**Background**

Makers of long girders, frames and tanks weld seams several metres long at changing heights, on both sides of a fixed floor line. They need a welding robot that comes to the work: a six-axis arm on a column that lifts, turns and travels along a floor track. The arm is part of this job, not a purchased robot. About 30 machines a year are built to order.

**Goals**

- Carry 50 kg at the tool flange, its centre up to 150 mm ahead of the flange and 100 mm off its axis.
- Bring the wrist centre at least 3.2 m from the column's turning axis, on either side of the track.
- Travel at least 4.2 m at 400 mm/s, lift at least 1.2 m at 120 mm/s and turn the column at 15 degrees/s.
- Return to a seam point within ±0.5 mm at full reach.

**Constraints**

- Floor strip, including moving cables but not the overhanging arm: 7.5 m by 1.2 m.
- Height with the arm lowered and folded: 3.2 m. Mass without the cabinet: 4 t.
- No piece or shipped assembly longer than 3.5 m.
- Concrete floor; the site supplies M24 anchors and the fence.
- Tool face ISO 9409-1-100-6-M8.
- Supply 400 V three-phase, 20 kW; the control cabinet stands apart.
- On loss of power, no axis may drop or swing. A runaway travel drive must be stopped at the track's ends.
- Indoor fabrication hall, 5 to 40 °C, with spatter and grinding dust.
- We are a medium-sized machine builder with cutting, bending, welding, machining, gear cutting, polymer printing, painting and assembly. Foundries, forges, moulders, extruders, heat treaters, grinders and large-machining firms work for us, and drives and bearings come from catalogues.

The designer's answer:

**How to get 3.2 m out**

The arm has to carry 50 kg and still fold up near the work. I give it a shoulder 175 mm off its first axis, a link of 890 and a forearm of 1,035 with a 50 mm step. The wrist centre then reaches 175 + 890 + 1,036 = 2,101 mm.

If its foot stood directly in front of the lifting slide, the first axis would be about 473 mm from the column's axis, and the wrist would stop at 2.57 m. Lengthening the arm by another 0.63 m would load all its joints. Instead I put it on a cantilever, 1,435 mm out and 180 to one side. That gives 1,446 + 2,101 = 3,547 mm.

The price is moment. Arm, tool and beam are about 735 kg by estimate, with their centre 1.86 m out at full stretch: 735 x 9.81 x 1.86 = 13.4 kN m at the column.

The beam is a welded S355 box, 210 x 210 x 15. Windows save mass, and their corners are R18 against fatigue. At the first top and bottom windows the bending moment is about 10 kN m and the second moment of area 50 x 10⁶ mm⁴, so the stress is 10 x 10⁶ x 105 / (50 x 10⁶) = 21 MPa, before local bending at the corners. That bending, the twist from a sideways arm and the welds' fatigue have to be worked out before release.

**A carriage that wants to tip**

About 1,050 kg stands over the track's centre. The rails are 0.42 m from it, so the tipping moment about the near rail is 735 x 1.44 = 1,058 kg m against 1,050 x 0.42 = 441. The carriage must be held down. Six blocks therefore carry a roller above the rail, one below it and a pair against its side. The low roller sits in an eccentric to take out play.

Recirculating profile guides would hold too, but I don't want them beside a floor full of grinding dust. Flat hardened C45 rails can be screwed on in lengths, with one length bridging the track joint. Spatter on them would still get under the rollers, so each block has a 4 mm steel scraper at both ends, 0.5 mm off the rail.

The track is two 3,150 mm sections of 150 x 250 x 10 tube, welded to ties and feet and spliced on site. One 6.3 m weldment would break the shipping limit. The seats for rails and rack are milled after welding, in one set-up, on a subcontractor's floor borer.

Travel uses a module 3 rack, under a bent 2 mm cover that keeps spatter off its teeth and passes 3 mm above the pinion. The 9.5 N m servo gives 9.5 x 25 x 0.9 / 0.045, about 4.7 kN, and peaks at 11.75 kN. The gearbox's plate slides to set the mesh.

At the ends, the moving mass and the rotor bring about 380 J, and a runaway drive adds 11.75 kN x 70 mm = 820 J. A spring buffer takes only 35 J, so a 1,360 J damper under the carriage meets it.

**Turning the column**

A preloaded crossed roller ring carries the column, with its fixed teeth outside. A drive on the carriage, under the ring's teeth, would need 360 mm of height for gearbox and motor, where there are 142 mm between the plate and the ring. I stand it on the column's flange, so its pinion walks round the fixed gear.

The motor gives 6.4 x 200 x 4 x 0.85 = 4.35 kN m at the column and peaks at 10.0. Its brake holds 13 x 800 = 10.4 kN m. I estimate 8.0 kN m in an emergency stop at full reach and 9.5 in the arm's fastest swing. That margin is thin, so the controller works out the slew's load in every move and limits A1's torque and speed to keep it at 8.0 or less, for a margin of 10.0 / 8.0 = 1.25 on the slew's drive. Swings get slower.

Ground teeth with 0.02 mm of play lose 0.02 x 3,547 / 192 = 0.37 mm at the wrist. A 2 mm steel skirt hangs from the flange's rim past the drum's top, so that spatter can't fly between them. It is open below, where they are greased. Trailing stops let the slew and A1 turn past half a turn and end them at 186 degrees.

**Lifting on a short slide**

The column is a 260 mm square welded box, 2 m high. Counting every wall at only 10 mm, 13.4 kN m gives 17 MPa. Its 21 mm front carries two size 35 roller guides.

A long slide would spread the load better but cost stroke under the height limit. I set the blocks 210 mm apart: about 12.3 kN m / 0.21 / 2 = 29 kN on each, against a static rating of 155. The beam's roll pushes sideways too, so the blocks bear on lips and the cheeks are dowelled.

For the lift, a rack would need a reducer between motor and pinion. A 40 x 10 ball screw driven directly gives 2π x 20 x 0.9 / 0.01 = 11.3 kN for about 8 kN of weight. It hangs from its top bearings, so the load keeps it in tension, and a safety nut follows the ball nut. Polyurethane buffers end the stroke.

**The arm's joints**

A1 to A4 have cycloidal reducers, and A5 and A6 have strain wave reducers behind belts. Rated torques, with estimated masses and the tool's centre at the brief's limit:

- A2 gives 20 x 101 x 65 / 29 x 0.8 = 3.6 kN m, and its drive caps the peak at 7.4. Holding the stretched arm takes about 3.3.
- A3 gives 11 x 171 x 0.8 = 1.5 kN m and needs about 1.15.
- A5 gives 210 N m. The tool takes 50 x 9.81 x 0.35 = 172, and the wrist about 10.
- A4 gives 220 N m for the same lever.
- A6 gives 135 N m and needs 50 x 9.81 x 0.1 = 49.
- A1 turns about a vertical axis, so its 2.05 kN m goes into acceleration.

With 61:33 teeth in its spur pair, A2 would give only 3.0, about a tenth too little. A larger motor would cure that but add mass at the end of the beam. So the pair has 65:29 teeth on the same centres, and I accept a top speed of 159 degrees/s. The 3.6 is under a tenth above an estimated 3.3, so the parts' weights must confirm that load before the gears are cut.

Base, turret and link arm are sand-cast ductile iron. Elbow, forearm and wrist are A356-T6, because their mass counts most. At 30 a year a pattern pays where a die doesn't, and casting gives the closed curved shells that a weldment would build from many plates. The shapes need draft, cores with ways out and 3 mm on machined faces. Covers are sintered PA12 and need no tool. Plates are laser-cut, and mating bores are milled afterwards.

Motors, reducers, guides, ring, screw, belts, chains, dampers and connectors are bought.

**Cables through eight axes**

A 190 x 60 chain lies between the tubes, fixed at mid travel. Half the travel, the buffers' stroke and the bend need 2,348 + 70 + 628 = 3,046 mm, and it has 3,218. Cables rise through the drum and column. A closed chain of R110 follows the slide, and the harness passes through hollow A1. A board in the arm counts the motors' turns through a power failure.

**Building and reaching it**

The track is spliced, levelled and anchored first. Rails, rack and carriage follow, then the drum and column as one unit, the lift, the beam, and the arm from its base outward. The length of rack cover above the travel pinion goes on after the drive, and the skirt goes on the flange before the drum. The ring's screws are reached through the carriage's 340 mm cable hole. Wrist belts tighten by sliding their motors. After a severe A1 crash, the stop's rail is renewed.

**Check against the brief**

- 50 kg: not settled, for movement or for holding at full horizontal stretch, where A2 gives 3.6 kN m and needs about 3.3. The parts' weights must confirm it; if they don't, A2 needs the larger motor.
- Reach and both sides: met, 3.55 m and ±180 degrees.
- Travel: met, 4.695 m at 500 mm/s. Lift: met, 1.378 m at 150 mm/s. Slew: met, 20 degrees/s.
- ±0.5 mm: to be tested. Slew play, gearboxes and beam flexure add up, and I must total them before the test.
- Floor strip: met. Feet are 1.08 m across. The track is 6.3 m, and the chain's loop passes its rear end by about 0.28 m.
- Height: met, 2.80 m at the lift motor. Mass: met, 3.2 t by estimate.
- Shipping length: met, 3.15 m.
- Anchors and tool face: met, one hole for an M24 anchor in each foot and the ISO pattern. The site still needs a figure for the anchors' pull.
- Supply: met, 400 V and 20 kW. The nine axis motors total 24.5 kW, so they can't all run at rated power together. The controller caps their joint draw at 18 kW, which slows combined moves and leaves 20 - 18 = 2 kW for the wire feed's 0.4, the brakes and the cabinet.
- Power loss: met for holding at A2. All nine axes have brakes; A2's holds 26 x 226 = 5.9 kN m against about 3.3. The lift's must hold 8,000 x 0.01 / (2π) = 12.7 N m, A3's 1,150 / 171 = 6.7 and those of A4 to A6 up to 182 / 122 = 1.5, which their ratings have yet to show. Stopping from full speed is to be tested.
- Runaway travel: not shown yet. A speed monitor apart from the drive reads the motor's safety-rated encoder, and above 550 mm/s it cuts the drive within 50 ms. Up to that speed the carriage may arrive with the drive still pushing: 380 x 1.21 + 820 = 1,280 J, for 1,395 J of capacity. Gears without loss would push with 13.2 kN and make it 460 + 924 = 1,384 J, which leaves almost nothing for a heavier carriage. The dampers must be larger, or the drive's peak lower. Above 550 mm/s, 11.75 kN on the 3.0 t that mass and rotor amount to add 190 mm/s before the cut, which makes 740. Without the drive's push, 1,395 J stop 500 x √(1,395 / 380) = 958 mm/s.
- Dust, spatter and 5 to 40 °C: to be tested. The scrapers and the covers over both sets of teeth keep spatter off, but fine dust can still pass their gaps. The lift's screw and guides have no covers in the model yet, and need bellows that withstand spatter.

Release waits for the tests, sums and changes above, and for the weights that A2's gears depend on. The speed monitor and the limit on A1 protect people, so both are tried on every machine before it is handed over.

design.py (build123d, millimetres) builds the pieces and their assembly, and ends with product, the parts list, where each made piece names the folder of its shop programs. Part 1 of 6:

FILE: design.py
"""Cantilever welding robot: a six-axis arm on a lifting, slewing column that travels on a floor track."""

import functools
import math
from bisect import bisect
from collections import defaultdict, namedtuple
from itertools import accumulate

from build123d import *


# ---------------------------------------------------------------- standards
PITCH = {3: 0.5, 4: 0.7, 5: 0.8, 6: 1, 8: 1.25, 10: 1.5, 12: 1.75, 20: 2.5, 24: 3}  # ISO metric coarse
CLEAR = {3: 3.4, 4: 4.5, 5: 5.5, 6: 6.6, 8: 9, 10: 11, 12: 13.5, 20: 22}  # ISO 273 medium
HEAD = {3: 5.5, 4: 7, 5: 8.5, 6: 10, 8: 13, 10: 16, 12: 18, 20: 30}  # ISO 4762
SOCKET = {3: 2.5, 4: 3, 5: 4, 6: 5, 8: 6, 10: 8, 12: 10, 20: 17}
COUNTERBORE = {3: 6, 4: 8, 5: 10, 6: 11, 8: 15, 10: 18, 12: 20, 20: 33}
KEY = {14: (5, 2.3), 19: (6, 2.8), 22: (6, 2.8), 25: (8, 3.3), 28: (8, 3.3), 40: (12, 3.3)}  # DIN 6885: shaft, key width, depth in the hub
FINE = 1.5  # pitch of the rollers' studs, the dampers and the lock nut
PLAY = 0.05  # a side, between the parts of a bought unit that turn or slide on each other
SLIP = 0.02  # on the diameter of a bored seat that a stud or a bearing's outer ring slides into
LEAD_IN = 0.5
PILOT_PLAY = 0.09  # a side, on the pilot of a reducer
SPIGOT, SPIGOT_PLAY = 4, 0.02  # length of the spigots on reducers' outputs and inputs; play a side of these and of the pilots of motors and gearboxes
CORD, GROOVE_W, GROOVE_H = 3, 4, 2.3  # O-rings: squeezed 23 %, in a groove filled to 77 %
GEARBOX_FLANGE_T = 16
SERVO_NOSE = 3
GAUGE_NOTCH, GAUGE_ANGLE = 2, 135  # an arm axis is mastered by a blade that enters the notches of its reducer's case and output
GREASE_PORT, CENTRE_SEAL = 8, 50
STOCK = 3  # on the machined faces of castings
DRAFT = 2

Gear = namedtuple("Gear", "module teeth face bore hub hub_length shift backlash", defaults=(0, 0.15))
Servo = namedtuple("Servo", "frame length flange pcd screw pilot shaft shaft_length cap")
Planetary = namedtuple("Planetary", "body length flange pcd screw pilot nose shaft shaft_length motor")
Reducer = namedtuple("Reducer", "rim rim_t pcd screws screw back back_t front out out_z out_pcd out_screws out_screw bore spigot")
Input = namedtuple("Input", "d pcd screw end bore spigot")
Sleeve = namedtuple("Sleeve", "d bore length seat seat_length press")
Roller = namedtuple("Roller", "d width stud length plain")
Pin = namedtuple("Pin", "shank length press collar collar_l head head_t thread")
Pad = namedtuple("Pad", "d stud stud_length")

# ---------------------------------------------------------------- track; the slew axis stands at x = y = 0
SECTION_L, JOINT_Y = 3150, 1700
TRACK_Y0, TRACK_Y1 = JOINT_Y - SECTION_L, JOINT_Y + SECTION_L
TUBE_W, TUBE_H, TUBE_WALL, TUBE_R, TUBE_X = 150, 250, 10, 15, 315
FOOT_W, FOOT_L, FOOT_T, FOOT_X, FOOT_PITCH = 200, 280, 30, 440, 845
ANCHOR_D, ANCHOR_X = 40, 480  # each foot is levelled on shims and takes an M24 floor anchor
GUSSET_W, GUSSET_H, GUSSET_T, GUSSET_LAND, GUSSET_Y = 140, 105, 20, 24, 108
TUBE_TOP, TUBE_OUT, TUBE_IN = FOOT_T + TUBE_H, TUBE_X + TUBE_W / 2, TUBE_X - TUBE_W / 2
TIE, TIE_WALL, TIE_R = 80, 6, 9
TIE_YS = [TIE / 2, *(k * SECTION_L / 4 for k in (1, 2, 3)), SECTION_L - TIE / 2]  # from the joint
TUBE_HOLES = ([(y, z, 6) for y, z in ((277, 260), (316, 260), (350, 214), (410, 214), (482, 214), (542, 214))], [(1358, 214, 6), (1296, 214, 6)])  # inner side of each rack tube: from its end, height, size
LIFT_HOLE_D, LIFT_HOLE_Z = 30, 182  # through the middle of each tube, for the bar that a section is slung by
PAN_L, PAN_T, PAN_R = SECTION_L / 2, 2, 2
DECK_W, DECK_H, TRAY_W, TRAY_H = 476, 20, 216, 40
PAN_SCREW_X, PAN_SCREW_END, PAN_HOLE = 50, 20, 7.5
DECK_Z = FOOT_T + TIE
SPLICE_L, SPLICE_H, SPLICE_T, SPLICE_PAD_T, SPLICE_Z, SPLICE_PITCH, SPLICE_ROW = 270, 100, 12, 20, 95, 45, 32
RAIL_H, RAIL_T, RAIL_Z, RAIL_PITCH, RAIL_HOLES, RAIL_SINK = 50, 30, 240, 131, 48, 11
RAIL_JOINTS = (0, 14, 34, 38, RAIL_HOLES)  # holes counted from the front end
JACK_SCREW, JACK_END = 8, 36  # the threads by which a rail is pushed out of its groove
RAIL_SEAT_L, RAIL_SEAT_H, RAIL_SEAT_T, RAIL_LIP, RAIL_FIT = RAIL_HOLES // 4 * RAIL_PITCH, 60, 12, 3, 0.05
RAIL_X = TUBE_OUT + RAIL_SEAT_T
RACK_TEETH, RACK_S, RACKS, RACK_HOLES, RACK_HOLE_X = 104, 29, 6, 5, 11
TRAVEL_PINION = Gear(3, 30, 30, 40, 64, 18)
RACK_PITCH = math.pi * TRAVEL_PINION.module
RACK_L = RACK_TEETH * RACK_PITCH
RACK_X, RACK_Y0 = -345, JOINT_Y - RACKS * RACK_L / 2
RACK_SEAT_W, RACK_SEAT_T, RACK_SEAT_X = 45, 12, -347
RACK_Z = TUBE_TOP + RACK_SEAT_T
RACK_COVER_T, RACK_COVER_FOOT, RACK_COVER_BACK, RACK_COVER_TOP, RACK_COVER_LIP = 2, 24, 2, 33, 35  # from the rack's back and seat; the lip ends 4 short of the pinion's hub
RACK_COVER_SCREW_X, RACK_COVER_SCREWS = 14.5, [k * RACK_L / 3 for k in (-1, 0, 1)]
BUFFER_W, BUFFER_L, BUFFER_H, BUFFER_Y, BUFFER_AXIS, BUFFER_SINK = 70, 130, 60, -1110, 39, 20  # high enough for the dampers that meet them to pass 10 above the raw tube
BUFFER_SCREWS = [(x, y) for x in (-23, 23) for y in (-25, -105)]
BUFFER_ROD, BUFFER_GUIDE, BUFFER_HEAD, BUFFER_HEAD_T, BUFFER_STROKE = 20, 26, 48, 15, 22
BUFFER_CENTRE = (8, 8)  # the hole in the face of its head
SPRING_D, SPRING_WIRE, SPRING_L, SPRING_FREE = 46, 8, 110, 114
CHAIN_W, CHAIN_H, CHAIN_PITCH, CHAIN_R, CHAIN_CHEEK, CHAIN_PIN, CHAIN_LOOP_Y = 190, 60, 78.5, 200, 12, 16, 1335
CHAIN_LOWER, CHAIN_UPPER = 27, 7
CHAIN_EARS, CHAIN_EAR_T = [(x, y) for x in (-75, 75) for y in (-12, 12)], 6  # screws of its moving end
CHAIN_Z = DECK_Z + 2 * PAN_T + CHAIN_H / 2 + 0.5
FIXED_END_H, FIXED_END_T, FIXED_END_TAIL, FIXED_END_SCREWS = 54, 10, 100, [(y, -8) for y in (-85, -45)]  # the two cheeks that hold its fixed end, about its last pin

# ---------------------------------------------------------------- carriage
PLATE_W, PLATE_Y0, PLATE_Y1, PLATE_Z, PLATE_T, PLATE_CABLE_D = 1000, -470, 780, 350, 30, 340  # the slewing ring's screws are reached through the cable hole
PLATE_TOP = PLATE_Z + PLATE_T
BLOCK_L, BLOCK_H, BLOCK_T, BLOCK_ARM, BLOCK_ARM_T, BLOCK_YS = 125, 190, 64, 115, 20, (-402, 222, 702)
SCRAPER_HOLES = [(-33, z) for z in (-32, -76, -161)]
SCRAPER_T, SCRAPER_GAP, SCRAPER_X, SCRAPER_Z = 4, 0.5, (-93, -21), (-173, -22)  # they clear the rail by the gap, and the lips of its seat by 2
BLOCK_SCREWS = [(x, y) for x in (-97, -30) for y in (-42, 42)]
TOP_ROLLER, LOW_ROLLER = Roller(62, 29, 24, 49.5, 24.5), Roller(52, 24, 20, 40.5, 19.5)  # KR 62 and KR 52, whose studs are plain next to the roller
ROLLER_PLAY, ROLLER_COLLAR = 0.05, 0.8
ECCENTRIC_D, ECCENTRIC_THROW, ECCENTRIC_SCREW_X = 36, 1, -33
SPANNER_D, SPANNER_PCD, SPANNER_DEPTH = 6.5, 24, 8
SIDE_ROLLER_D, SIDE_ROLLER_W, SIDE_PIN_D, SIDE_PIN_L, ROLLER_Y = 52, 25, 20, 120, 28  # NUTR 2052, whose crowns run above and below the rail's screws
SPACER_BORE, SPACER_D, SPACER_L, ROLLER_SHIM = 20.5, 28, 5, 0.5
PIN_SCREW_Z = -165
ROLLER_POCKET = (SIDE_ROLLER_D + 12, SPACER_L + 2 * (SIDE_ROLLER_W + ROLLER_SHIM) + 0.4, BLOCK_T + RAIL_X + RAIL_T + SIDE_ROLLER_D + 2 - PLATE_W / 2)
# At 0.5 m/s the 1.8 t that travel and the motor's rotor carry 380 J, and a drive that runs away at its peak force adds 820 J over the stroke: a spring buffer takes 35 J, and the damper that meets it the rest.
DAMPER_D, DAMPER_L, DAMPER_OUT, DAMPER_STROKE, DAMPER_HEAD, DAMPER_NUT = 45, 120, 75, 48, (35, 12), (57, 9.5)
STRIKER_W, STRIKER_L, STRIKER_H, STRIKER_BACK, STRIKER_YS = 100, 60, 60, 100, (-200, 475)  # the dampers' heads lie at these y, so that the pinion stays on the rack through their stroke
STRIKER_SCREWS = [(x, y) for x in (-36, 36) for y in (13, 47)]
SWITCH_D, SWITCH_L, SWITCH_GAP, SWITCH_LEAD = 12, 45, 2, 30  # a limit switch trips this far before its stop, and stays tripped
HOLDER_W, HOLDER_T, HOLDER_H, HOLDER_X, HOLDER_SCREW_Y = 40, 15, 52, -58, 13
EARTH_SCREW, EARTH_LUG = 6, (12, 1.2, 26, 7)  # ring, thickness, reach and barrel
TRAVEL_SERVO = Servo(170, 200, 16, 200, 12, 114, 28, 55, 130)
TRAVEL_GEARBOX = Planetary(135, 180, 150, 176, 10, 110, 10, 40, 103, TRAVEL_SERVO)
DRIVE_X = RACK_X + RACK_S - TRAVEL_PINION.module + TRAVEL_PINION.module * TRAVEL_PINION.teeth / 2
DRIVE_Y, DRIVE_PLATE, DRIVE_PLATE_T, DRIVE_SLIP, DRIVE_PORT = 660, 220, 15, 4, 200
DRIVE_SCREWS = [(x, y) for x in (-92, 92) for y in (-92, 92)]
PULL_W, PULL_L, PULL_H, PULL_GAP, PULL_Y, PULL_SCREW_Y = 30, 90, 45, 5, 595, 28
BRACKET_W, BRACKET_T, BRACKET_R, BRACKET_L, BRACKET_SCREW_X, BRACKET_WINDOW = 200, 6, 8, 170, 75, (58, 64)
BRACKET_TOP = CHAIN_Z + 2 * CHAIN_R - CHAIN_H / 2
BRACKET_GUSSET, BRACKET_GUSSET_LAND = (120, 80), 6
CHAIN_END_Y, BRACKET_WINDOWS = 838, [(x, 848 - PLATE_Y1) for x in (-37, 37)]  # the cables go down on both sides of the gusset
CHAIN_FIXED_Y = JOINT_Y - sum(STRIKER_YS) / 2 + CHAIN_LOOP_Y - (CHAIN_UPPER - 1) * CHAIN_PITCH  # under the moving end's pin at mid travel
CHAIN_SCREWS = [(x, CHAIN_END_Y + y) for x, y in CHAIN_EARS]
PLATE_EARTH = (90, 400)

# ---------------------------------------------------------------- slew
DRUM_BASE_W, DRUM_BASE_L, DRUM_BASE_T, DRUM_BASE_BORE, DRUM_SINK = 620, 710, 30, 340, 18
DRUM_SCREWS = [(x, y) for x in (-165, 165) for y in (-305, 305)]
DOWEL_D, DOWEL_L, DRUM_DOWELS = 8, 50, [(x, 0) for x in (-215, 215)]
DRUM_D, DRUM_WALL, DRUM_H, DRUM_TOP_T, DRUM_TOP_BORE = 520, 10, 84, 30, 250
FACED, RING_SEATS = 2, (324.2, 268)  # taken off a seat after welding; the slewing ring's seats, which centre it on the drum and the column on it
DRUM_RIB_W, DRUM_RIB_H, DRUM_RIB_T = 90, 105, 12
DRUM_Z = PLATE_TOP + DRUM_BASE_T
RING_Z = DRUM_Z + DRUM_H + DRUM_TOP_T - FACED
# At rated torque the flanks bear 880 MPa. At the brake's 10,400 N m they bear 1,360 and the roots 410, where hardened teeth at a standstill take 1,800 and 500.
SLEW_RING, SLEW_PINION = Gear(6, 64, 70, 268, 0, 0, -0.3, 0.01), Gear(6, 16, 72, 0, 0, 0, 0.3, 0.01)
RING_H, RING_OUTER_H, RING_INNER_H, RING_BAND = 80, 75, 77, 324
RING_BORE, RING_OUT_PCD, RING_OUT_SCREWS, RING_IN_PCD, RING_IN_SCREWS = 180, 300, 16, 216, 12
NIPPLE_HOLE = 13  # in the column's flange, over the raceway's grease nipple
SLEW_SERVO = Servo(100, 185, 12, 115, 8, 80, 19, 40, 84)
SLEW_GEARBOX = Planetary(145, 175, 185, 165, 10, 130, 25, 70, 98, SLEW_SERVO)  # its last stage is large enough to hold the column against the arm
SLEW_SCREWS, SLEW_STAGE_L, SLEW_WAIST, SLEW_ADAPTER = 8, 70, 115, 120
SLEW_DRIVE_R, SLEW_DRIVE_ANGLE = SLEW_RING.module * (SLEW_RING.teeth + SLEW_PINION.teeth) / 2, 98  # its foot stands beside the lift chain's loop
SLEW_EAR_R, SLEW_EAR_BLEND = 102, 40  # the ear of the column's flange, under that foot
MESH_SLIDE, MESH_SCREW = 1, 10  # how far the gearbox slides to set the mesh
SLEW_GUARD_T, SLEW_GUARD_LOW, SLEW_GUARD_HIGH = 2, -82, 22  # from the flange's underside; it ends below the drum's top and 3 above its ribs

# ---------------------------------------------------------------- trailing stops of A1 and the slew
# A lug meets the dog of a sliding rail 8 degrees short of half a turn, and pushes it 14 degrees on: the axis is stopped at 186.
STOP_ARC, STOP_ARC_T, STOP_ARC_R = 37, 15, (168, 242)  # thick and wide enough for its pins
STOP_SLOT_R, STOP_PIN_ANGLE, STOP_MEET, STOP_SWING, STOP_SLOT_PLAY = 196, 6, 8, 14, 0.06
# Each end of the slot runs on as a groove with a thin floor. In a crash a pin tears that floor at 86 kN, which takes 5,000 J over 17 degrees; the rail is then renewed.
# A1 at full speed and reach carries 3,450 J, and its motor's peak adds 1,520 on that way. The slew carries 200 J, and its peak puts 51 kN on the pin.
STOP_WEB, STOP_TEAR = 2.5, 17
STOP_PIN = Pin(25, 24, 0.04, 28, STOP_ARC_T + 0.3, 36, 7, 10)
DOG_R, DOG_T, DOG_W, DOG_FOOT, DOG_FOOT_H, DOG_H = 216, 20, 30, 60, 7, 29
STOP_LUG_Z, STOP_LUG_T, STOP_LUG_R = 24, 20, DOG_R - 1  # above the rail's seat; the lug's shoulder backs the dog
STOP_HUB_D, STOP_HUB_FLOOR, SLEW_LUG_BACK, SLEW_LUG_SHOULDER, SLEW_LUG_SCREWS = 244, 22, 18, 45, 7  # the slew's stop lies in the drum
STOP_HUB_L = RING_Z + RING_H - RING_INNER_H - DRUM_Z - STOP_LUG_Z - STOP_LUG_T
SLEW_SWITCH_R, SLEW_SWITCH_ANGLE, HOME_SWITCH_R, SWITCH_WAY = 222, 56, 226, 18  # an end of the rail covers its switch from 182 degrees on, and the home switch sees the lug
SWITCH_FREE_D, SWITCH_FREE_DEPTH = 3 * SWITCH_D, 2 * SWITCH_GAP  # no steel stands round the face of a switch that lies under the rail
RETURN_D, RETURN_WIRE, RETURN_FREE, RETURN_ANGLE = 14, 1.6, 120, 105  # two springs draw the slew's rail back off the switches
EYE_L, EYE_Z, EYE_HOLE, EYE_COLLAR, EYE_THREAD = 12, 8, 3, (10, 3), (6, 10)  # the posts that they are hooked in
HOOK_Z = EYE_Z - 0.25  # where a hook bears on the edges of a post's hole, when it pulls along the post

# ---------------------------------------------------------------- column and lift
FLANGE_D, FLANGE_T, FLANGE_BORE = 550, 25, 170
DRAIN_D, FLANGE_DRAINS = 7, [(x, y) for x in (-104, 104) for y in (-104, 104)]  # inside the column
DRUM_DRAINS = [(x, y) for x in (-150, 150) for y in (-150, 150)]
COLUMN, COLUMN_WALL, COLUMN_FRONT_T, COLUMN_L, CAP_T = 260, 10, 21, 2000, 10
COLUMN_Z, COLUMN_FACE = RING_Z + RING_H - FACED + FLANGE_T, COLUMN / 2
TOP_W, TOP_L, TOP_T = 275, 300, 15
TOP_SCREWS = [(x, y) for x in (18, 95) for y in (-105, 105)]
HAND_HOLE, HAND_HOLES = (94, 66), [(55, y) for y in (-61, 61)]  # in the cap, under the top plate
TOP_Z = COLUMN_Z + COLUMN_L + CAP_T
GUIDE_W, GUIDE_H, GUIDE_WAIST, GUIDE_PITCH, GUIDE_HOLES, GUIDE_SINK, GUIDE_Y, GUIDE_MID = 34, 29, 25, 40, 49, 12, 100, 1620  # profile rail 35 for roller blocks
SHOULDER_H, SHOULDER_Y = 4, GUIDE_Y + GUIDE_W / 2  # each rail is pushed against a shoulder at its outer side
GUIDE_L = (GUIDE_HOLES - 1) * GUIDE_PITCH + 30
GUIDE_TAP = 17  # the rails' holes are blind, so that no burr meets the cables in the column
RUNNER_L, RUNNER_STEEL, RUNNER_W, RUNNER_TOP, RUNNER_GAP, RUNNER_PITCH = 152, 114, 70, 55, 7.5, 210  # long roller blocks
RUNNER_SCREWS = [(x, y) for x in (-36, 0, 36) for y in (-25, 25)]
SLIDE_Z, SLIDE_W, SLIDE_H, SLIDE_T, SLIDE_OVER, CHEEK_W, CHEEK_T = 1570, 300, 350, 28, 2, 80, 25
CHEEK_X = COLUMN_FACE + RUNNER_TOP
SLIDE_X = CHEEK_X + CHEEK_T
SLIDE_SCREW_Y, SLIDE_SCREW_ZS = 124, (-163, -87, -35, 35, 87, 163)
# The beam's roll puts up to 20 kN sideways on a block: it bears on a lip of its cheek, and the cheek is dowelled to the slide plate.
CHEEK_LIP, CHEEK_DOWEL, CHEEK_DOWEL_ZS = 6, (10, 40), (-123, 123)
SCREW_X, SCREW_D, SCREW_LEAD, SCREW_Z0, SCREW_Z1 = 172, 40, 10, 756, 2508
NUT_D, NUT_L, NUT_FLANGE, NUT_FLANGE_T, NUT_FLATS, NUT_PCD, NUT_ANGLES = 63, 93, 93, 14, 70, 78, (45, 75, 105, 135, 225, 255, 285, 315)  # DIN 69051 nut 40 x 10
SAFETY_NUT_L, NUT_PLAY = 30, 0.6  # the nut finds the screw's axis in its block before it is screwed tight
NUT_BLOCK_W, NUT_BLOCK_H, NUT_BLOCK_BACK = 124, 80, 38  # it is taller than the nut, and flush with the top of the slide plate
NUT_BLOCK_Z = SLIDE_Z + SLIDE_H / 2 + SLIDE_OVER - NUT_BLOCK_H
NUT_BLOCK_SCREWS = [(y, z) for y in (-52, 52) for z in (37, 64)]
SUPPORT_W, SUPPORT_SCREW_Y, SUPPORT_BACK = 110, 43, SCREW_X - COLUMN_FACE
THRUST_BEARING, FOOT_BEARING = (30, 62, 16), (25, 47, 12)  # 7206 and 6005
UPPER_W, UPPER_FRONT, UPPER_SCREW_Y = 140, 54, 58  # wide enough for the upper buffers
UPPER_H, UPPER_FLOOR, UPPER_SCREW_ZS, UPPER_CAP_PCD, UPPER_CAP_T, UPPER_CAP_SCREWS = 55, 18, (22, 44), 75, 8, 8
UPPER_Z, LOWER_H, LOWER_FRONT, LOWER_Z = SCREW_Z1 - UPPER_FLOOR, 30, 32, 735
UPPER_DOWEL, UPPER_DOWELS = (10, 24), [(y, 9) for y in (-22, 22)]  # they carry the lifted mass in shear
CIRCLIP_GROOVE, CIRCLIP_GROOVE_W, CIRCLIP_T, FOOT_JOURNAL = 23.9, 1.3, 1.2, 16  # DIN 471, 25 x 1.2
SUPPORT_GRIP, BEARING_PRESS = 60, 0.015  # the screws' heads lie sunk in the lower support, as the slide plate passes over it
JOURNAL_L, DRIVE_END_D, DRIVE_END_L, COUPLING_D, COUPLING_L = 57, 25, 35, 65, 62
KEY_H, KEY_L, KEY_SEAT = 7, 25, 4  # DIN 6885 A, in the screw's end
LIFT_SERVO = Servo(160, 150, 14, 185, 10, 110, 28, 46, 110)
POST, POST_H, POST_Y, STOP_BAR_L, STOP_BAR_W, STOP_BAR_T, STOP_X, STOP_PAD_Y = 30, 45, 44, 220, 60, 20, 216, 80
STOP_FOOT_L, STOP_FOOT_W, STOP_FOOT_T, STOP_SCREWS = 270, 40, 8, [(0, y) for y in (-123, 123)]
# The lift's buffers are of polyurethane. The drive's peak puts 5 MPa on the upper pair and 9 on the lower; with the 45 J of full speed on top, they give 7 of their 30.
PAD_H, SMALL_PAD, UPPER_PAD, LOWER_PAD = 30, Pad(20, 6, 8), Pad(50, 10, 10), Pad(60, 10, 16)
UPPER_PADS = [(28, y) for y in (-45, 45)]  # from the screw's axis
DUCT_W, DUCT_T, DUCT_X, DUCT_TOP, DUCT_LOOP = 66, 40, 99, 1950, 1100  # the lift's chain; its loop falls to 638, beside the slew drive
DUCT_R = 110  # eight diameters of the thickest cables, which lie outermost
DUCT_END = 1475  # its moving leg is long enough for the whole way down, and reaches the slide
DUCT_ENTRY_X, DUCT_ENTRY_H, DUCT_EAR_T = 24, 120, 5
DUCT_SCREWS = [(DUCT_X - DUCT_W / 2 - 10, 1500), (DUCT_ENTRY_X - 10, 1860)]
SHOE_T, SHOE_PLAY, SHOE_Z, SHOE_H = 6, 0.5, SLIDE_Z - 134, 70  # the bracket of its moving end
CARRIER_T, CARRIER_R, CARRIER_ROWS = 4, 5, (-11, 11)
SMALL_BUSH, BIG_BUSH, HOSE_BUSH = (32, 26), (70, 64), (46, 36)  # cable bushes: hole and bore
COLUMN_PORTS, COLUMN_EARTH = [(66, 1905, BIG_BUSH[0]), (0, 1030, SMALL_BUSH[0])], (-70, 980)  # x, z and diameter of the cable holes in the side
LIFT_SWITCHES = [(50, 1032), (50, 2430)]  # they see the back of the nut block

# ---------------------------------------------------------------- cantilever
BEAM_X0, BEAM_X1, BEAM_W, BEAM_TOP, BEAM_H, BEAM_T, RIB_T = SLIDE_X + SLIDE_T, 1810, 210, 1680, 210, 15, 10
BEAM_L = BEAM_X1 - BEAM_X0 - RIB_T
SIDE_WINDOW, SIDE_WINDOW_XS = (170, 75), [635 + 312 * k for k in range(4)]
TOP_WINDOW, TOP_WINDOW_XS, WINDOW_R = (160, 85), [465 + 305 * k for k in range(2)], 18  # round corners, against fatigue
LAST_WINDOW, TIP_WINDOW = (1050, 110), (1725, 80)  # in the top: x and length
TIP_HOLE = (1710, 30)  # x and diameter
RIB_XS, RIB_WINDOW = [791 + 312 * k for k in range(3)], 120
FEED_X, FEED_Z, FEED_BOX, FEED_MOTOR = 325, 1590, (160, 185, 105), (105, 115, 45)
FEED_SCREWS = [(x, z) for x in (-62, 62) for z in (-72, 72)]
BEAM_CABLES = [(15, -27), (15, -11.5), (14, 3.5), (14, 18), (9, 30), (7, 38.5), (7, 46)]  # diameter and lane of the arm's four power cables, the wire feed's and two for signals
CLAMP_W, CLAMP_H, CLAMP_NIP, CLAMP_SADDLE = 24, 23, 0.5, 0.85  # each cable lies in a saddle that begins at this share of its height

# ---------------------------------------------------------------- arm; its sizes count from the foot, shoulder, elbow or wrist centre
ARM_X, ARM_Y = 1435, -180  # its foot overhangs one side of the beam
A2_X, A2_Z, LINK_L, A4_Z, FOREARM_L, FLANGE_X = 175, 575, 890, 50, 1035, 185
ARM_SERVO = Servo(140, 280, 16, 165, 10, 110, 28, 55, 128)
ELBOW_SERVO = Servo(130, 205, 12, 145, 8, 110, 22, 40, 116)
WRIST_SERVO = Servo(80, 125, 8, 92, 5, 50, 14, 38, 70)
A1 = Reducer(400, 32, 372, 16, 10, 330, 30, 344, 300, 62, 250, 12, 12, 90, 116)
A2 = Reducer(344, 25, 316, 24, 10, 284, 65, 290, 270, 40, 210, 16, 12, 0, 0)
A3 = Reducer(256, 22, 234, 20, 8, 204, 75, 212, 176, 45, 140, 12, 10, 0, 0)
A4 = Reducer(190, 15, 175, 12, 6, 158, 42, 158, 132, 33, 90, 12, 8, 46, 60)
A5 = Reducer(142, 10, 130, 12, 5, 115, 14, 112, 92, 32, 78, 8, 6, 36, 44)
A6 = A5._replace(bore=0, spigot=32)
# The spur pairs run at up to 18 m/s, so their flanks are ground to grade 5 after hardening. A4's mesh keeps 0.08 of backlash.
# Those of A1 and A2 keep 0.16, under 0.1 at the tool, as their reducers' pilots have play in the turret.
GROUND, TURRET_GROUND, GEAR_GRADE = 0.04, 0.08, 5
A1_WHEEL, A1_PINION = Gear(2.5, 124, 20, 98, 0, 0, 0, TURRET_GROUND), Gear(2.5, 24, 22, 28, 46, 89, 0, TURRET_GROUND)
A2_WHEEL, A2_PINION = Gear(2, 65, 20, 40, 0, 0, 0, TURRET_GROUND), Gear(2, 29, 22, 28, 46, 20, 0, TURRET_GROUND)
A4_WHEEL, A4_PINION = Gear(1.5, 54, 15, 46, 0, 0, 0, GROUND), Gear(1.5, 26, 16, 14, 30, 12, 0, GROUND)
A1_INPUT, A4_INPUT, A5_INPUT = Input(130, 112, 6, 36, 90, A1_WHEEL.bore), Input(70, 61, 4, 51, 38, A4_WHEEL.bore), Input(52, 44, 3, 15, 30, 36)
A2_INPUT = Input(70, 56, 6, 99, 0, A2_WHEEL.bore)
A1_SLEEVE, A4_SLEEVE, A5_SLEEVE = Sleeve(80, 74, 154, 82, 30, 0.08), Sleeve(35, 30, 114, 36, 8, 0.06), Sleeve(28.05, 24, 82, 28, 9, 0.05)
SEAL_LEAD, BELL_D, BELL_L, BELL_R = (1.25, 5), 34, 7, 4.5  # a sleeve's lead-in for its seal's lip; the bell mouth of the A5 sleeve
A1_SEAL, A1_SEAL_DEPTH, SLEEVE_TOP = (80, 100, 10), 20, 318
A4_SEAL, A4_SEAL_DEPTH = (35, 52, 7), 14
A1_RATIO, A2_RATIO, A3_RATIO, A4_RATIO, WRIST_RATIO, TRAVEL_RATIO, SLEW_RATIO = 25, 101, 171, 59, 80, 25, 200

BASE, BASE_R, BASE_T, BASE_H, BASE_DECK, BASE_BOLT, BASE_SCOOP, BASE_PORT = 470, 60, 32, 160, 130, 188, 58, 110
BASE_SKIRT = [(0, -STOCK), (232, -STOCK), (229, 34), (194, 72), (180, 88), (160, BASE_H + STOCK), (0, BASE_H + STOCK)]
BASE_ROOM = [(0, -40), (190, -40), (186, 30), (162, 72), (142, BASE_DECK - STOCK), (BASE_PORT / 2, BASE_DECK - STOCK), (BASE_PORT / 2, 200), (0, 200)]
TRUNK_X, TRUNK_W, TRUNK_H, TRUNK_WAY = -300, 260, 150, (190, 100)
BASE_STOP_X, BASE_STOP_D, BASE_STOP_ROOF, BASE_STOP_ARC = 172, 122, 38, 26
BASE_STOP_Z = BASE_H + A1.out_z - A1.rim_t - STOP_LUG_T - STOP_LUG_Z
BASE_DOWEL, BASE_DOWELS = (16, 40), [(0, y) for y in (-212, 212)]
A1_LUG_R, A1_LUG_ARC, A1_LUG_SCREWS = 174, 40, 4
SEAT_T = 28
SEAT_X0, SEAT_X1 = ARM_X + TRUNK_X, ARM_X + BASE / 2
BOX_L, BOX_W, BOX_H, BOX_LEAN, BOX_WALL, BOX_R = 97, 300, 212, 22, 8, 9
BOX_OPENING, BOX_OPENING_Y, BOX_RIM_T = (116, 176), 74, 12  # two, behind the connector plates
PANEL, PANEL_T, PANEL_Y = (145, 204), 3, 73.5
PANEL_SCREWS = [(y, z) for y in (-65.5, 65.5) for z in (-94, 0, 94)]
BOX_SCREWS = [(y, z) for y in (-110, 110) for z in (28, 128)]
INLET, INLET_FLANGE, INLET_CUT, INLET_Y, INLET_Z, INLET_T, HOOD_L = (43, 120), 140, (35, 112), 40, 100, 28, 60
BASE_EARTH, LINK_EARTH = (-110, 75), (0, -50)
INLET_SCREWS, SOCKET_D, SOCKETS = [(y, z) for y in (-16, 16) for z in (-65, 65)], 20, [(105, 65), (105, 100)]

TURRET_Z = BASE_H + A1.out_z
TURRET_DRUM = [(0, TURRET_Z - 2), (206, TURRET_Z - 2), (209, TURRET_Z + 8), (209, 292), (200, 304), (60, 322), (0, 324)]
TURRET_ROOM = [(0, 170), (162, 170), (162, 286), (156, 292), (37, 292), (37, 350), (0, 350)]
A1_MOTOR_X, A1_MOTOR_Z = -A1_WHEEL.module * (A1_WHEEL.teeth + A1_PINION.teeth) / 2, 380
A1_TOWER = [(0, 228), (50, 232), (66, 250), (72, 330), (97, 362), (97, A1_MOTOR_Z + 2), (0, A1_MOTOR_Z + 6)]
A1_WELL = [(0, 253), (38, 253), (38, 350), (52, 364), (52, 420), (0, 420)]
A2_SEAT, A2_MOTOR_SEAT, A2_MOTOR_ANGLE = -95, 60, 110
A2_MOTOR_R = A2_WHEEL.module * (A2_WHEEL.teeth + A2_PINION.teeth) / 2
SHOULDER_DISC = [(0, A2_SEAT - STOCK), (186, A2_SEAT - STOCK), (198, -84), (205, -33), (207, 0), (204, 48), (192, A2_MOTOR_SEAT + STOCK), (0, A2_MOTOR_SEAT + STOCK)]
SHOULDER_ROOM = [(0, -140), (139, -140), (139, -72), (170, -58), (178, 0), (172, 32), (0, 32)]
PEDESTAL = [(52, 290), (176, 290), (212, 330), (320, 440), (70, 470)]
PEDESTAL_ROOM, OIL_PORTS, PLUG_Z = [(80, 320), (168, 320), (192, 346), (270, 425), (92, 440)], [(-100, -100), (100, 100)], 309
PEDESTAL_Y = (-82, 54)
A2_PORTS = [(A2_X + 100, A2_MOTOR_SEAT, A2_Z + 110), (125, PEDESTAL_Y[1], 330)]  # the shoulder's filling and drain holes
LUG, LUG_Z, LUGS = 48, 264, [(-115, 204), (50, 226)]  # lifting lugs: x and how far out
TOWER_PAD, TOWER_PAD_SIZE = (A1_MOTOR_X - 8, -100, 345), (36, 50)  # takes a clip of the welding set's hose
LEVEL_PLUG, LEVEL_Z, LEVEL_ANGLES = 20, 275, (30, 150)  # the plugs by which A1's grease is checked
LEVEL_PLUG_L, LEVEL_PLUG_OUT, LEVEL_PLUG_HEAD = 10, 2, (17, 7)  # DIN 909: the taper thread seals without a seat
A2_STOP_X, A2_STOP_Z, A2_STOP_Y = 128, 336, -168
HOSE_GUIDE_Y, HOSE_GUIDE_Z, HOSE_GUIDE_T, HOSE_GUIDE_SCREWS = -120, 330, 3, (-62, 48)
HOSE_GUIDE = [(-85, -12), (62, -12), (62, 75), (32, 75), (16, 16), (-26, 16), (-30, 140), (-66, 140)]
RDC_X, RDC_Z, RDC_BOX, RDC_WALL, RDC_LID_T = 105, 455, (150, 140, 70), 4, 3
GASKET_T, GASKET_GAP = 3, 2  # the lid seats on four posts and squeezes the foam by a third
RDC_SCREWS = [(x, y) for x in (-10, 45) for y in (-40, 15)]
BOARD, BOARD_T, BOARD_Z = (120, 128), 1.6, 16
BOARD_SCREWS = [(x, y) for x in (-55, 55) for y in (-45, 45)]
BOARD_PLUGS = [(x, y) for x in (-44, -18) for y in (-39, -13, 13, 39)]  # A3 to A6, A1, A2, data and supply
LID_SCREWS = [(x, y) for x in (-68, 68) for y in (-63, 63)]
GLAND_PLAY = 0.4
RDC_PORTS, GLAND_D = [(y, z) for z in (41, 58) for y in (-39, -13, 13, 39)], 12

# Link arm: x from shoulder to elbow, y to the rear, z outward from the arm's middle plane.
LINK_MID, LINK_WALL = 228, 13
LINK_ROWS = [(x, y0, y1, z0, z1, 5, LINK_MID) for x, y0, y1, z0, z1 in (
    (-162, -162, 162, 146, 250), (20, -160, 162, 146, 254), (120, -126, 152, 156, 268), (240, -92, 138, 172, 281),
    (450, -76, 129, 186, 288), (660, -66, 122, 194, 286), (780, -86, 113, 200, 281), (875, -104, 106, 204, 277), (996, -106, 106, 204, 277))]
LINK_ENDS = (160, 104)
LINK_ROOM_ROWS = [(60, *LINK_ROWS[2][1:]), *LINK_ROWS[2:7], (840, *LINK_ROWS[6][1:])]
LINK_SEATS = (-A2_SEAT + A2.out_z, 195)
LINK_BOWLS = [(0, LINK_SEATS[0], 28, 124, 152), (LINK_L, LINK_SEATS[1], 22, 84, 100)]  # x, seat, floor, radius inside and outside
PLUG_BOSS = 40
LINK_PADS, LINK_PAD, LINK_PAD_Z = [(215, 22), (675, 34)], (48, 88), 296
LINK_INNER_PAD = (280, 22, 168)
LINK_STOP, LINK_STOP_D = (735, -80), 40
LINK_BOSSES, LINK_BOSS_D, LINK_BOSS_Z = [(x, 30 + y) for x in (340, 462) for y in (-55, 55)], 36, 294

# Elbow housing and its cover: rows of x, -z1, -z0, y0, y1, fullness.
A3_SEAT, A4_X = -LINK_SEATS[1] + A3.out_z, 287
ELBOW_ROWS = [(x, -z1, -z0, y0, y1, n, 0) for x, z0, z1, y0, y1, n in (
    (-184, -96, 134, -40, 158, 6), (-158, -118, 157, -72, 181, 6), (-110, -127, 164, -102, 186, 6), (0, -134, 168, -110, 184, 6), (85, -114, 170, -108, 160, 5),
    (165, -68, 166, -104, 130, 4.2), (240, -54, 159, -102, 118, 3.4), (A4_X + STOCK, -52, 153, -102, 108, 2.5))]
ELBOW_WALL, COVER_WALL = 10, 4
SPLIT_AT, SPLIT_ANGLE, SPLIT_RIM, SPLIT_OPENING = (-38, 48), 42, 16, (300, 244)  # the cover's joint, in plan
COVER_SCREWS, COVER_GRIP = [(u, z) for u in (-90, 0, 90) for z in (-114, 146)] + [(u, z) for u in (-157, 159) for z in (-30, 62)], 12
COVER_HOLE = 5.8  # ISO 273 coarse, as the sintered cover scatters over its length
ELBOW_RIBS = [(-70, 36, -60, 80, 184), (245, 56, -70, 96, 168)]  # x, length, y0, y1, top
ELBOW_DIMPLE, ELBOW_DIMPLE_D = (148, -95, -50), 24
HOSE_PORT, HOSE_PORT_D, HOSE_PORT_Y = (160, 52), HOSE_BUSH[0], -122
A4_MOTOR_Y = A4_WHEEL.module * (A4_WHEEL.teeth + A4_PINION.teeth) / 2
GEAR_CASE = [(-60, -32), (-34, -67), (36, -67), (100, -41), (100, 41), (36, 67), (-34, 67), (-60, 32)]
GEAR_CASE_POCKET, GEAR_CASE_SPIGOT, PINION_FLOOR = (92, 26), (98, 3), 3
GEAR_CASE_RECESS, GEAR_CASE_PORTS = 73, [(-20, y) for y in (-22, 22)]  # the recess stays inside the motor's screws, whose holes are blind; the ports fill and drain the case
GEAR_CASE_T, GEAR_CASE_FLOOR, GEAR_CASE_SCREWS = 42, 10, [(x, y) for x in (-26, 26) for y in (-58, 58)]

# Forearm and wrist.
WRIST_JOINT, JOINT_PCD, JOINT_ANGLES, JOINT_GRIP, JOINT_PILOT = -292, 152, (35, 145, 215, 325), 22, 124
FOREARM_X0 = A4_X + A4.out_z
TUBE_LENGTH = FOREARM_L + WRIST_JOINT - FOREARM_X0
FOREARM_ROWS = [(x, -r, r, -r, r, n, 0) for x, r, n in ((-STOCK, 79, 2.2), (50, 79, 2.6), (190, 73, 2.7), (305, 69, 2.6), (368, 76, 2.3), (TUBE_LENGTH + STOCK, 89, 2))]
BAND_ROWS, BAND_H, BAND_BEVEL = [(4, 66), (22, 81.5), (305, 71), (400, 70)], 66, 26  # the flat band along each side: x and half width
FOREARM_FLOOR, NOTCH_L, NOTCH_Y, NOTCH_Z = 18, 70, 53.5, 30
CLAMP_RING = (70, 108, 5)  # spreads the load of the A4 screws on the forearm's cast floor
FOREARM_ROOM = [(0, -40), (26, -40), (26, FOREARM_FLOOR), (62, FOREARM_FLOOR), (68, 26), (63, 190), (56, 300), (56, TUBE_LENGTH + 40), (0, TUBE_LENGTH + 40)]
WRIST_ROWS = [(x, -h, h, -near, far, n, 0) for x, h, near, far, n in ((WRIST_JOINT - 8, 89, 89, 89, 2), (-265, 88, 91, 80, 2.4), (-220, 83, 92, 74, 3), (-170, 76, 89, 72, 3.2), (-135, 68, 76, 68, 3.2), (-96, 58, 56, 62, 3.2))]
SIDE_Y, FORK_Y, EAR_R, EAR_SEAT_Y = 76, 46, 84, 62
A5_PILOT = A5.front + 2 * SPIGOT_PLAY  # the ear's bore centres the reducer by its front
FORK_GAP = [(130, 130), (-188, 130), (-140, 62), (-100, 20)]  # half of it, seen from the side
WRIST_ROOM_X, WRIST_ROOM_H, WRIST_ROOM_Y, WRIST_PORT_X, WRIST_PORT_D = (-274, -130), 87, 68, -150, 24
DIMPLES, DIMPLE_D, DIMPLE_Y = [(-172, z) for z in (-44, 44)], 30, -77
BELT_PITCH, BELT_W, BELT_MID, PULLEY_L, PULLEY_Y = 5, 15, 10, 28, 87  # HTD 5M
MOTOR_TEETH, A5_TEETH, A5_BELT_TEETH, A6_BELT_TEETH = 24, 40, 120, 60
A5_MOTOR_X, A6_MOTOR_X, A6_MOTOR_Y = -219.6, 74, -90
MOTOR_PLATE, MOTOR_PLATE_T, MOTOR_PLATE_SCREWS = (92, 114), 6, [(x, y) for x in (-20, 20) for y in (-50.5, 50.5)]
SIDE_BACK, SIDE_WAIST, SIDE_H, SIDE_COVER_H, SIDE_COVER_RIDGE, SIDE_COVER_WALL, SIDE_COVER_GRIP = A5_MOTOR_X - 58, -105, 62, 49, 0.12, 3, 10
SIDE_SCREWS = [(x, s * z) for x, z in ((-150, 52), (-62, 61), (55, 55)) for s in (-1, 1)]
HUB_R, HUB_Y, HUB_NEAR, HUB_POCKET, HUB_FLOOR = 66, 40, -46, 92, 18
A6_X, A6_RIM_X, A6_RIM_D, A6_CHAMBER, A6_CHAMBER_X, BELT_WINDOW = 138, 119, 146, 54, 64, (50, 50)  # the belt passes behind its pulley in the chamber
POD_X, POD_SECTION, POD_WALL = (-66, 116), [(HUB_NEAR, 61), (-120, 61), (-131, 57), (-138, 50), (-141, 41), (-146, 0)], 3
POD_SCREWS = [(x, s * z) for x, z in ((-20, 52), (55, 52), (106, 34)) for s in (-1, 1)]
BRACKET_6, BRACKET_6_T, BRACKET_6_SCREW_Z, BRACKET_6_GRIP = (2 * (HUB_NEAR - A6_MOTOR_Y), 108), 15, 47, 50
BELT_SLIDE, NUT_PLATE_T = 4, 4  # how far a wrist motor slides to tighten its belt
TOOL_D, TOOL_PCD, TOOL_PILOT, TOOL_PIN = 125, 100, 63, 8  # ISO 9409-1-100-6-M8
TOOL_DOWEL, TOOL_DOWEL_AT = (6, 14), (25, 10)  # clocks the flange on the A6 output
TOOL_T = FLANGE_X - A6_X - A6.out_z

X, Y, Z = Vector(1, 0, 0), Vector(0, 1, 0), Vector(0, 0, 1)
STAND, HANG = (Align.CENTER, Align.CENTER, Align.MIN), (Align.CENTER, Align.CENTER, Align.MAX)
CUT = Mode.SUBTRACT


# ================================================================ features
def facing(point, way):
    """The plane at a point whose normal is that way."""
    return Plane(Vector(point), x_dir=Y if abs(way.X) > 0.99 else X if abs(way.X) < 0.01 else Z.cross(way), z_dir=way)


def at(point, way=Z, turn=0):
    return facing(point, way).location * Rot(0, 0, turn)


def lay(point, x, z):
    return Plane(Vector(point), x_dir=x, z_dir=z).location


def circle(centre, way, pcd, count, start=0):
    """A bolt circle."""
    return [(at(centre, way, start + 360 * k / count) * Pos(pcd / 2, 0)).position for k in range(count)]


def level(spots, z):
    return [(x, y, z) for x, y in spots]


def bore(points, way, d, depth):
    """Holes that go in at the points of a face which looks that way."""
    with Locations(*[facing(p, way) for p in points]):
        Cylinder(d / 2, depth, align=HANG, mode=CUT)


def tap(points, way, size, grip):
    """Blind tapped holes for screws that go in by grip."""
    bore(points, way, size, grip + math.ceil(3.5 * PITCH[size]))


def counterbore(points, way, size, depth, sink):
    bore(points, way, CLEAR[size], depth)
    bore(points, way, COUNTERBORE[size], sink)


def boss(points, way, d, height):
    with Locations(*[facing(p, way) for p in points]):
        Cylinder(d / 2, height, align=STAND)


def block(x0, x1, y0, y1, z0, z1, mode=Mode.ADD):
    with Locations(((x0 + x1) / 2, (y0 + y1) / 2, (z0 + z1) / 2)):
        Box(abs(x1 - x0), abs(y1 - y0), abs(z1 - z0), mode=mode)


def turn(profile, origin=(0, 0, 0), way=Z, mode=Mode.ADD):
    """Revolves a profile of (radius, length) about the axis through origin."""
    plane = facing(origin, way)
    face = Face(Wire.make_polygon([plane.from_local_coords((r, 0, z)) for r, z in profile]))
    revolve(face, Axis(plane.origin, way), mode=mode)


def pad(point, way, size, height, radius=6, taper=DRAFT, mode=Mode.ADD):
    """A drafted rectangular boss with round corners; size is that of its top."""
    grow = height * math.tan(math.radians(taper))
    with BuildSketch(facing(point, way)) as top:
        RectangleRounded(*size, radius)
    with BuildSketch(facing(point, way).offset(-height)) as root:
        RectangleRounded(size[0] + 2 * grow, size[1] + 2 * grow, radius + grow)
    loft([root.sketch.face(), top.sketch.face()], ruled=True, mode=mode)


def rib(x, z, size, y0, y1):
    """A rib across the parting plane y = 0, drafted to both its ends."""
    faces = []
    for y in (y0, 0, y1):
        less = abs(y) * math.tan(math.radians(DRAFT))
        with BuildSketch(facing((x, y, z), Y)) as outline:
            RectangleRounded(size[0] - 2 * less, size[1] - 2 * less, 8 - less)
        faces.append(outline.sketch.face())
    loft(faces, ruled=True)


def groove(pilot, z=0):
    """For an O-ring round a pilot, from that height up."""
    r = pilot / 2 + CORD
    turn([(r, z), (r + GROOVE_W, z), (r + GROOVE_W, z + GROOVE_H), (r, z + GROOVE_H)], mode=CUT)


def spigot(z, way, bore_d, length):
    """A pilot with its play and lead-in, for a bore of that size."""
    r = bore_d / 2 - SPIGOT_PLAY
    turn([(0, 0), (r, 0), (r, length - LEAD_IN), (r - LEAD_IN, length), (0, length)], (0, 0, z), way)


def lead_in(point, way, d):
    """The chamfer at the mouth of a bore."""
    turn([(0, 0), (d / 2 + LEAD_IN, 0), (d / 2, -LEAD_IN), (0, -LEAD_IN)], point, way, CUT)


def dowel_holes(points, way, dowel, spare=0):
    """For half of a dowel's length."""
    bore(points, way, dowel[0], dowel[1] / 2 + spare)


def sector(radii, angle):
    """Part of a ring, that many degrees to each side of +x."""
    with BuildSketch() as ring:
        Circle(radii[1])
        Circle(radii[0], mode=CUT)
        reach = 2 * radii[1]
        Polygon((0, 0), *[(reach, s * reach * math.tan(math.radians(angle))) for s in (-1, 1)], align=None, mode=Mode.INTERSECT)
    return ring.sketch


def keyway(shaft, z0, z1, mode=CUT):
    """The keyway of a hub; added, the key that a bought shaft comes with."""
    width, depth = KEY[shaft]
    block(0, shaft / 2 + depth - (0 if mode == CUT else 0.3), -width / 2, width / 2, z0, z1, mode)


def involute(gear):
    """Outline of a spur gear, 20 degrees, with a tooth on +x."""
    m, z, angle = gear.module, gear.teeth, math.radians(20)
    pitch, base, root = m * z / 2, m * z / 2 * math.cos(angle), m * (z / 2 - 1.25 + gear.shift)
    rolled = lambda r: math.tan(a := math.acos(min(base / r, 1))) - a
    half = lambda r: (math.pi * m / 2 + 2 * m * gear.shift * math.tan(angle) - gear.backlash) / (2 * pitch) + rolled(pitch) - rolled(r)
    low, steps = max(base, root + 0.3 * m), (5 if z < 40 else 2) * (2 if gear.shift else 1)
    flank = [(root, half(low) + 0.2 * m / root), (root + 0.3 * m, half(low))][:1 + (low > root + 0.31 * m)]
    flank += [(r, half(r)) for r in (low + (pitch + m * (1 + gear.shift) - low) * k / steps for k in range(steps + 1))]
    tooth = [(r, -a) for r, a in flank] + flank[::-1]
    return [(r * math.cos(a + 2 * math.pi * k / z), r * math.sin(a + 2 * math.pi * k / z)) for k in range(z) for r, a in tooth]


def toothed_rim(gear, inner):
    return Solid.extrude(Face(Wire.make_polygon(involute(gear)), [Wire.make_circle(inner)]), Z * gear.face)


def gear_blank(gear):
    """Turned profile: teeth from z = 0, the hub above them."""
    inner, tip, top, c = gear.bore / 2, gear.module * (gear.teeth / 2 + 1), gear.face + gear.hub_length, LEAD_IN
    hub = [(gear.hub / 2, gear.face), (gear.hub / 2, top - c), (gear.hub / 2 - c, top)] if gear.hub else []
    return [(inner + c, 0), (tip, 0), (tip, gear.face), *hub, (inner + c, top), (inner, top - c), (inner, c)]


def set_screw_z(gear):
    return gear.face + gear.hub_length - min(gear.hub_length / 2, 20)

# ---------------------------------------------------------------- sculpted bodies
def section(x, y0, y1, z0, z1, n, mid, slope):
    """The outline across X at x: y0 to y1 wide at height mid, z0 to z1 high; n is 2 for an ellipse, 6 for nearly square."""
    y, half, edges = (y0 + y1) / 2, (y1 - y0) / 2, []
    for high in (z1 - mid, z0 - mid):
        lean = min(slope * abs(high), 0.6 * half)
        turns = [k * math.pi / 400 for k in range(401)]
        rise = [abs(math.sin(t)) ** (2 / n) if 0 < k < 400 else 0 for k, t in enumerate(turns)]
        fine = [Vector(x, y + (half - lean * r) * math.copysign(abs(math.cos(t)) ** (2 / n), math.cos(t)), mid + high * r) for t, r in zip(turns, rise)]
        run = [0, *accumulate((b - a).length for a, b in zip(fine, fine[1:]))]
        spots = [(bisect(run, s := run[-1] * k / 12) - 1, s) for k in range(1, 12)]
        points = [fine[0], *(fine[i] + (fine[i + 1] - fine[i]) * ((s - run[i]) / (run[i + 1] - run[i])) for i, s in spots), fine[-1]]
        ways = [Vector(0, -lean, way * high).normalized() * (run[-1] / 12) for way in (1, -1)]
        edges.append(Edge.make_spline(points, ways, parameters=list(range(13)), scale=False))
    return Wire(edges)


def rounded(row, depth):
    """Rows that close an end over depth, as a barrel about z."""
    x, y0, y1, z0, z1, n, mid = row
    y, out = (y0 + y1) / 2, []
    for f in (0.12, 0.2, 0.3, 0.4, 0.5, 0.6, 0.7, 0.8, 0.87, 0.93, 0.97, 0.99, 1):
        high = 1 - (1 - f) ** 4 * 1.3
        out.append((x + depth * (1 - math.sqrt(1 - f * f)), y + (y0 - y) * f, y + (y1 - y) * f, mid + (z0 - mid) * high, mid + (z1 - mid) * high, n, mid))
    return out


def even(rows):
    """Rows at even steps, on curves that pass through the given ones and never overshoot them."""
    steps = [math.hypot(b[0] - a[0], max(abs(v - u) for u, v in zip(a[1:5], b[1:5]))) for a, b in zip(rows, rows[1:])]
    rates = [[(v - u) / h for u, v in zip(a, b)] for a, b, h in zip(rows, rows[1:], steps)]
    slopes = [rates[0], *([2 * p * q / (p + q) if p * q > 0 else 0 for p, q in zip(a, b)] for a, b in zip(rates, rates[1:])), rates[-1]]
    out, count = [], min(max(round(sum(steps) / 20), 14), 40)
    for i in range(count):
        s, k = i * sum(steps) / (count - 1), 0
        while k < len(steps) - 1 and s > steps[k]:
            s, k = s - steps[k], k + 1
        t, h = s / steps[k], steps[k]
        out.append([(1 + 2 * t) * (1 - t) ** 2 * a + t * (1 - t) ** 2 * h * p + t * t * (3 - 2 * t) * b + t * t * (t - 1) * h * q for a, b, p, q in zip(rows[k], rows[k + 1], slopes[k], slopes[k + 1])])
    return out


def body(rows, wall=0, ends=None, plane=Plane.XY):
    """A smooth solid along X through rows (x, y0, y1, z0, z1, n, mid), drafted from mid; with a wall, the room inside it."""
    around = lambda rows, k: (rows[max(k - 1, 0)], rows[min(k + 1, len(rows) - 1)])
    slope = lambda a, b, i: (b[i] - a[i]) / (b[0] - a[0])
    rows = [(r[0], *(r[i] + wall * math.hypot(1, slope(*around(rows, k), i)) * (1 if i % 2 else -1) for i in range(1, 5)), *r[5:]) for k, r in enumerate(rows)]
    rows[0] = (rows[0][0] + wall, *rows[0][1:])
    if ends:
        rows = rounded(rows[0], ends[0]) + rows[1:-1] + rounded(rows[-1], -ends[1])[::-1]
    rows = even(rows)
    steep = [min(math.hypot(1, max(abs(slope(*around(rows, k), i)) for i in (1, 2))), 4) for k in range(len(rows))]
    return Solid.make_loft([plane * section(*r, math.tan(math.radians(1.5)) * s) for r, s in zip(rows, steep)])


SIDEWAYS = Plane(origin=(0, 0, 0), x_dir=X, z_dir=Y)  # for bodies that are parted on the arm's middle plane


# ================================================================ track
RAIL_HOLE_YS = [JOINT_Y + (k - (RAIL_HOLES - 1) / 2) * RAIL_PITCH for k in range(RAIL_HOLES)]
RAIL_ENDS = [TRACK_Y0, *(RAIL_HOLE_YS[k] - RAIL_PITCH / 2 for k in RAIL_JOINTS[1:-1]), TRACK_Y1]
RACK_HOLE_XS = [(k + 0.5) * RACK_L / RACK_HOLES for k in range(RACK_HOLES)]
PAN_SCREWS = [(x, y) for x in (-PAN_SCREW_X, PAN_SCREW_X) for y in (PAN_SCREW_END, PAN_L - PAN_SCREW_END)]
TRAY_HOLES = [(CHAIN_FIXED_Y - JOINT_Y + y, CHAIN_Z - DECK_Z - PAN_T + z) for y, z in FIXED_END_SCREWS]  # in its walls; those of the third tray take the chain's fixed end
SPLICE_SCREWS = [((k - 2.5) * SPLICE_PITCH, z) for k in range(6) for z in (-SPLICE_ROW, SPLICE_ROW)]


def hollow_section(width, height, wall, radius, length, plane=Plane.XY):
    with BuildSketch(plane) as profile:
        RectangleRounded(width, height, radius)
        RectangleRounded(width - 2 * wall, height - 2 * wall, radius - wall, mode=CUT)
    extrude(profile.sketch, length)


def track_tube():
    hollow_section(TUBE_W, TUBE_H, TUBE_WALL, TUBE_R, SECTION_L)
    bore([(TUBE_W / 2, LIFT_HOLE_Z - FOOT_T - TUBE_H / 2, SECTION_L / 2)], X, LIFT_HOLE_D, TUBE_W)


def make_rack_tube(number):
    """0 is the front one; z runs from the outer end of the track, y is up."""
    inward = X * (2 * number - 1)
    with BuildPart() as tube:
        track_tube()
        for z, height, size in TUBE_HOLES[number]:
            bore([inward * TUBE_W / 2 + Vector(0, height - FOOT_T - TUBE_H / 2, z)], inward, size, TUBE_WALL)
    return tube.part


def make_buffer_tube():
    """z runs from the outer end of the track, y is up."""
    with BuildPart() as tube:
        track_tube()
        bore([(x, TUBE_H / 2, BUFFER_Y + y - TRACK_Y0) for x, y in BUFFER_SCREWS], Y, 12, TUBE_WALL)
    return tube.part


def make_cross_tie():
    with BuildPart() as tie:
        hollow_section(TIE, TIE, TIE_WALL, TIE_R, 2 * TUBE_IN)
        bore([(x, TIE / 2, TUBE_IN + z) for x in (-PAN_SCREW_END, PAN_SCREW_END) for z in (-PAN_SCREW_X, PAN_SCREW_X)], Y, 6, TIE_WALL)
    return tie.part


def make_foot():
    with BuildPart() as foot:
        with BuildSketch():
            RectangleRounded(FOOT_W, FOOT_L, 3)
            with Locations((ANCHOR_X - FOOT_X, 0)):
                Circle(ANCHOR_D / 2, mode=CUT)
        extrude(amount=FOOT_T)
    return foot.part


def make_foot_gusset():
    with BuildPart() as gusset:
        with BuildSketch():
            Polygon((0, 0), (GUSSET_W, 0), (GUSSET_W, GUSSET_LAND), (GUSSET_LAND, GUSSET_H), (0, GUSSET_H), align=None)
        extrude(amount=GUSSET_T)
    return gusset.part


def channel(width, height, wall_holes=()):
    """A bent pan along y, its floor on z = 0."""
    with BuildPart() as pan:
        with BuildSketch(Plane.XZ):
            with Locations((0, height)):
                RectangleRounded(width, 2 * height, PAN_R + PAN_T)
                RectangleRounded(width - 2 * PAN_T, 2 * (height - PAN_T), PAN_R, mode=CUT)
            Rectangle(2 * width, 2 * height, mode=Mode.INTERSECT)
        extrude(amount=-PAN_L)
        bore(level(PAN_SCREWS, PAN_T), Z, PAN_HOLE, PAN_T)
        for y, z in wall_holes:
            bore([(width / 2, y, z)], X, CLEAR[6], width)
    return pan.part


def make_deck_pan():
    return channel(DECK_W, DECK_H)


def make_chain_tray():
    return channel(TRAY_W, TRAY_H, TRAY_HOLES)


def make_splice_pad():
    with BuildPart() as plate:
        with BuildSketch():
            RectangleRounded(SPLICE_L / 2 - 2, SPLICE_H, 3)
        extrude(amount=SPLICE_PAD_T)
        bore([(x - SPLICE_L / 4, y, SPLICE_PAD_T) for x, y in SPLICE_SCREWS if x > 0], Z, 12, SPLICE_PAD_T)
    return plate.part


def make_splice_plate():
    with BuildPart() as plate:
        with BuildSketch():
            RectangleRounded(SPLICE_L, SPLICE_H, 3)
        extrude(amount=SPLICE_T)
        bore(level(SPLICE_SCREWS, SPLICE_T), Z, CLEAR[12], SPLICE_T)
    return plate.part


def make_rail_seat():
    """x runs from the joint of the track. The rail lies in a groove that is milled after welding, so the lips carry the rollers' load."""
    with BuildPart() as seat:
        block(0, RAIL_SEAT_L, -RAIL_SEAT_H / 2, RAIL_SEAT_H / 2, 0, RAIL_SEAT_T + RAIL_LIP)
        block(0, RAIL_SEAT_L, -(RAIL_H + RAIL_FIT) / 2, (RAIL_H + RAIL_FIT) / 2, RAIL_SEAT_T, RAIL_SEAT_T + RAIL_LIP, CUT)
        bore([(y - JOINT_Y, 0, RAIL_SEAT_T) for y in RAIL_HOLE_YS if 0 < y - JOINT_Y < RAIL_SEAT_L], Z, 10, RAIL_SEAT_T)
    return seat.part


def make_rail(number):
    """One of the four lengths of hardened flat rail on each side."""
    y0, y1 = RAIL_ENDS[number:number + 2]
    with BuildPart() as rail:
        block(0, y1 - y0, -RAIL_H / 2, RAIL_H / 2, 0, RAIL_T)
        counterbore([(y - y0, 0, RAIL_T) for y in RAIL_HOLE_YS if y0 < y < y1], Z, 10, RAIL_T, RAIL_SINK)
        bore([(x, 0, RAIL_T) for x in (JACK_END, y1 - y0 - JACK_END)], Z, JACK_SCREW, RAIL_T)
    return rail.part
